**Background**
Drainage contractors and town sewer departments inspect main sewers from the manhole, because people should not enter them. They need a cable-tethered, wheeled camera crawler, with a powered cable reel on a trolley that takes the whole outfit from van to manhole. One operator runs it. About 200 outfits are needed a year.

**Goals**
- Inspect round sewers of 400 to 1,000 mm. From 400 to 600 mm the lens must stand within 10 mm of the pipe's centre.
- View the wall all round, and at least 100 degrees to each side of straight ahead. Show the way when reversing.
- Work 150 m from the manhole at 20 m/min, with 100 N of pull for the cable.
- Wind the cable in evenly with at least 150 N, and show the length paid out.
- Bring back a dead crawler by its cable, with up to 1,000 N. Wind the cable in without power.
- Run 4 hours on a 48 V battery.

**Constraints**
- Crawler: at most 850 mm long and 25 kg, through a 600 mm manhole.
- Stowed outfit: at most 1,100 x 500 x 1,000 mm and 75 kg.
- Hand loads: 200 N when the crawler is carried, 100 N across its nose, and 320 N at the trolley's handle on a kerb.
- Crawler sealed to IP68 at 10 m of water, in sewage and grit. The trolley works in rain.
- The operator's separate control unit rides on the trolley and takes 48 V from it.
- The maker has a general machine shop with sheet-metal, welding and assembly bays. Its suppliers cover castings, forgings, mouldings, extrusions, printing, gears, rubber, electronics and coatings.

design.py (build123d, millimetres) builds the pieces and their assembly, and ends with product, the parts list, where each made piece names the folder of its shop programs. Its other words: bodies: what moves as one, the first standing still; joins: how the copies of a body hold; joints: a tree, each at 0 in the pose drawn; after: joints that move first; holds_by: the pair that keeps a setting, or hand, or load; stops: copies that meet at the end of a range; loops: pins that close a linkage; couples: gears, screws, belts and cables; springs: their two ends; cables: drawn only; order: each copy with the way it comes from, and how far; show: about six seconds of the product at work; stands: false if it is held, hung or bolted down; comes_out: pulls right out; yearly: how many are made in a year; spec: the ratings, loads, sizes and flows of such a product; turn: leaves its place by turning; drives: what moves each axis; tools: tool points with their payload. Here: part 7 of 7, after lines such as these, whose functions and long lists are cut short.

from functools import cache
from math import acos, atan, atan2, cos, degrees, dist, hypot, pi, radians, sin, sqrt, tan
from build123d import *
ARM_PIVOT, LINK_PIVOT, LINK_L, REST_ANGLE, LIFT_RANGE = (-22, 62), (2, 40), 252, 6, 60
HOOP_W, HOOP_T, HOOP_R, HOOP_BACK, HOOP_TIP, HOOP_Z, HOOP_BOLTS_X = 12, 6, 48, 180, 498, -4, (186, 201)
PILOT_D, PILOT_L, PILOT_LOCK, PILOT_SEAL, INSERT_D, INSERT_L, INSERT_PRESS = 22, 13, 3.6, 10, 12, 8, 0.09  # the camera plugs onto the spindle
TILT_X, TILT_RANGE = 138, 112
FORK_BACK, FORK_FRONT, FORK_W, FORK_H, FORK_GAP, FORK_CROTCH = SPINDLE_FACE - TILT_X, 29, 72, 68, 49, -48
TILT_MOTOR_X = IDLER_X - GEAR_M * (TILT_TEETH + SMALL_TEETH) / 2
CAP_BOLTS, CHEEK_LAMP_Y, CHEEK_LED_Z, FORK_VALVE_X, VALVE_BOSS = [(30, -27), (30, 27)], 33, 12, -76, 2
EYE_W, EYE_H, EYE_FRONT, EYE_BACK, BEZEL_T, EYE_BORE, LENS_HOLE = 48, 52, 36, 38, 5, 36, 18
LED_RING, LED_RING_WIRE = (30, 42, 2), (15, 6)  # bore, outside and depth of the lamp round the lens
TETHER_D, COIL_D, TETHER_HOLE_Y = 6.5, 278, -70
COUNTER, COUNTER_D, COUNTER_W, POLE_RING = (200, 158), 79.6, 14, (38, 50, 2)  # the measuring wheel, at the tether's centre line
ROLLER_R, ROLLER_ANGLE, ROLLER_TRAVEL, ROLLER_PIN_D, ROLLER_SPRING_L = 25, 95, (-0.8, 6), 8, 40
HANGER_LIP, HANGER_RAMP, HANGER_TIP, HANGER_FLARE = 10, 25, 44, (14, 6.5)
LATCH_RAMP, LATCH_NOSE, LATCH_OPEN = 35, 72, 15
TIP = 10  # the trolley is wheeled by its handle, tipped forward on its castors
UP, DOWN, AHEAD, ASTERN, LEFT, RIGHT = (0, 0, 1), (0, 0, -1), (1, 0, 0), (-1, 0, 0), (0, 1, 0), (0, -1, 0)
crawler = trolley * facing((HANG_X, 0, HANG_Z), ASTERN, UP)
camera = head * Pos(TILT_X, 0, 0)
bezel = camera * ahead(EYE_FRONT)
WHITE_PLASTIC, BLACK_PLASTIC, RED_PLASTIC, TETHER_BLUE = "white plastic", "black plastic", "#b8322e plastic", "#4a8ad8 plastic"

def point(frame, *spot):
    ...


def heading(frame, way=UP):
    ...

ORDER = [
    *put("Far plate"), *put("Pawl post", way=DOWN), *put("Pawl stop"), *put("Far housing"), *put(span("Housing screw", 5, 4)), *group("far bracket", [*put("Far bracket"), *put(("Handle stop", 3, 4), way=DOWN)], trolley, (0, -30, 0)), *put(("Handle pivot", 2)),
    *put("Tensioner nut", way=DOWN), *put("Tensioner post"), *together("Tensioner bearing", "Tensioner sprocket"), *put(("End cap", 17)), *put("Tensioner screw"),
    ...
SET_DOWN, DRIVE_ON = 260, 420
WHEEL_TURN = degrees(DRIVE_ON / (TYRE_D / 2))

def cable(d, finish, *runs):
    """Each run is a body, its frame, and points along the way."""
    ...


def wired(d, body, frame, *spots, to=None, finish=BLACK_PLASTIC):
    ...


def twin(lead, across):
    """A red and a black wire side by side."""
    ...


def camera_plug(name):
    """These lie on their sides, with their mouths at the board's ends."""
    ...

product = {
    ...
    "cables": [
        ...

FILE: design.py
        wired(3, "fork", camera, (-TILT_X - 10.5, 0, 0), (FORK_BACK + 1, 0, 0)),  # through the spindle, to its socket
        wired(3, "fork", camera, (FORK_BACK + PILOT_L + INSERT_L, 0, 0), (-75, 6, -3), (-77, 18, -7), (-78, 29, -9), to=camera_plug("slip ring")),
        wired(2, "fork", camera, (TILT_MOTOR_X - 7.7, 22, 0), (-75, 23, 1), (-78, 29, 2), to=camera_plug("motor")),
        *twin(wired(1.2, "fork", camera, (FORK_FRONT, -31, CHEEK_LED_Z), (17, -31, CHEEK_LED_Z), (5, -31, 17), (-40, -31, 19), (-71, -31, 14), (-76, -26, 8), (-76, 20, 9), (-77, 31, 12), to=camera_plug("right lamp")), heading(camera)),
        *twin(wired(1.2, "fork", camera, (FORK_FRONT, 31, CHEEK_LED_Z), (17, 31, CHEEK_LED_Z), (5, 31, 17), (-9, 33, 14), to=camera_plug("left lamp")), heading(camera)),
        wired(1.6, "camera", bezel, (*LED_RING_WIRE, BEZEL_T - LED_RING[2]), (*LED_RING_WIRE, -10), (15, 2, 6 - EYE_FRONT), (19, 0, -EYE_FRONT)),  # the lens lamp's pair joins the module's lead
        cable(2.5, BLACK_PLASTIC, ("camera", camera, (0, 13, 0), (0, 33, 0)), ("fork", camera, (-4, 37.5, -1), (-11, 37, -3.5)), camera_plug("module")),
    ],
    "order": ORDER,
    "show": [
        {"move": {"latch": LATCH_OPEN}, "seconds": 0.5},
        {"move": {"hanger.slide": SET_DOWN}, "seconds": 0.6},
        {"move": {"hanger.turn": 180, "latch": 0, "tip": TIP - HANGER_RAMP}, "seconds": 1.1},
        {"move": {"hanger.slide": SET_DOWN + DRIVE_ON, "right front wheel": WHEEL_TURN, "left front wheel": WHEEL_TURN, "lift": LIFT_RANGE,
                  "drum": degrees(2 * DRIVE_ON / COIL_D), "cable roller": degrees(DRIVE_ON / ROLLER_R), "measuring wheel": -degrees(2 * DRIVE_ON / COUNTER_D)}, "seconds": 2},
        {"light": True, "move": {"tilt": 90}, "seconds": 0.7},
        {"move": {"roll": 360}, "seconds": 1.6},
        {"move": {"tilt": 0}, "seconds": 0.5},
    ],
    "spec": {"grams": 60000, "volts": 48, "run_hours": 4, "loads": [
        {"on": "Hoop-1", "newtons": 200, "way": heading(crawler, AHEAD), "at": point(crawler, HOOP_TIP, 0, HOOP_Z)},  # the crawler is carried by it
        {"on": "Hoop-1", "newtons": 100, "way": heading(crawler, UP), "at": point(crawler, HOOP_TIP, 0, HOOP_Z)},  # its nose is raised by it, which takes 60 N
        {"on": "Tether connector-1", "newtons": 1000, "way": heading(crawler, ASTERN)},  # and hauled back by this
        {"on": "Grip tube-1", "newtons": 320, "way": list(UP)}]},  # half of all, up a kerb
    "stands": False,
}
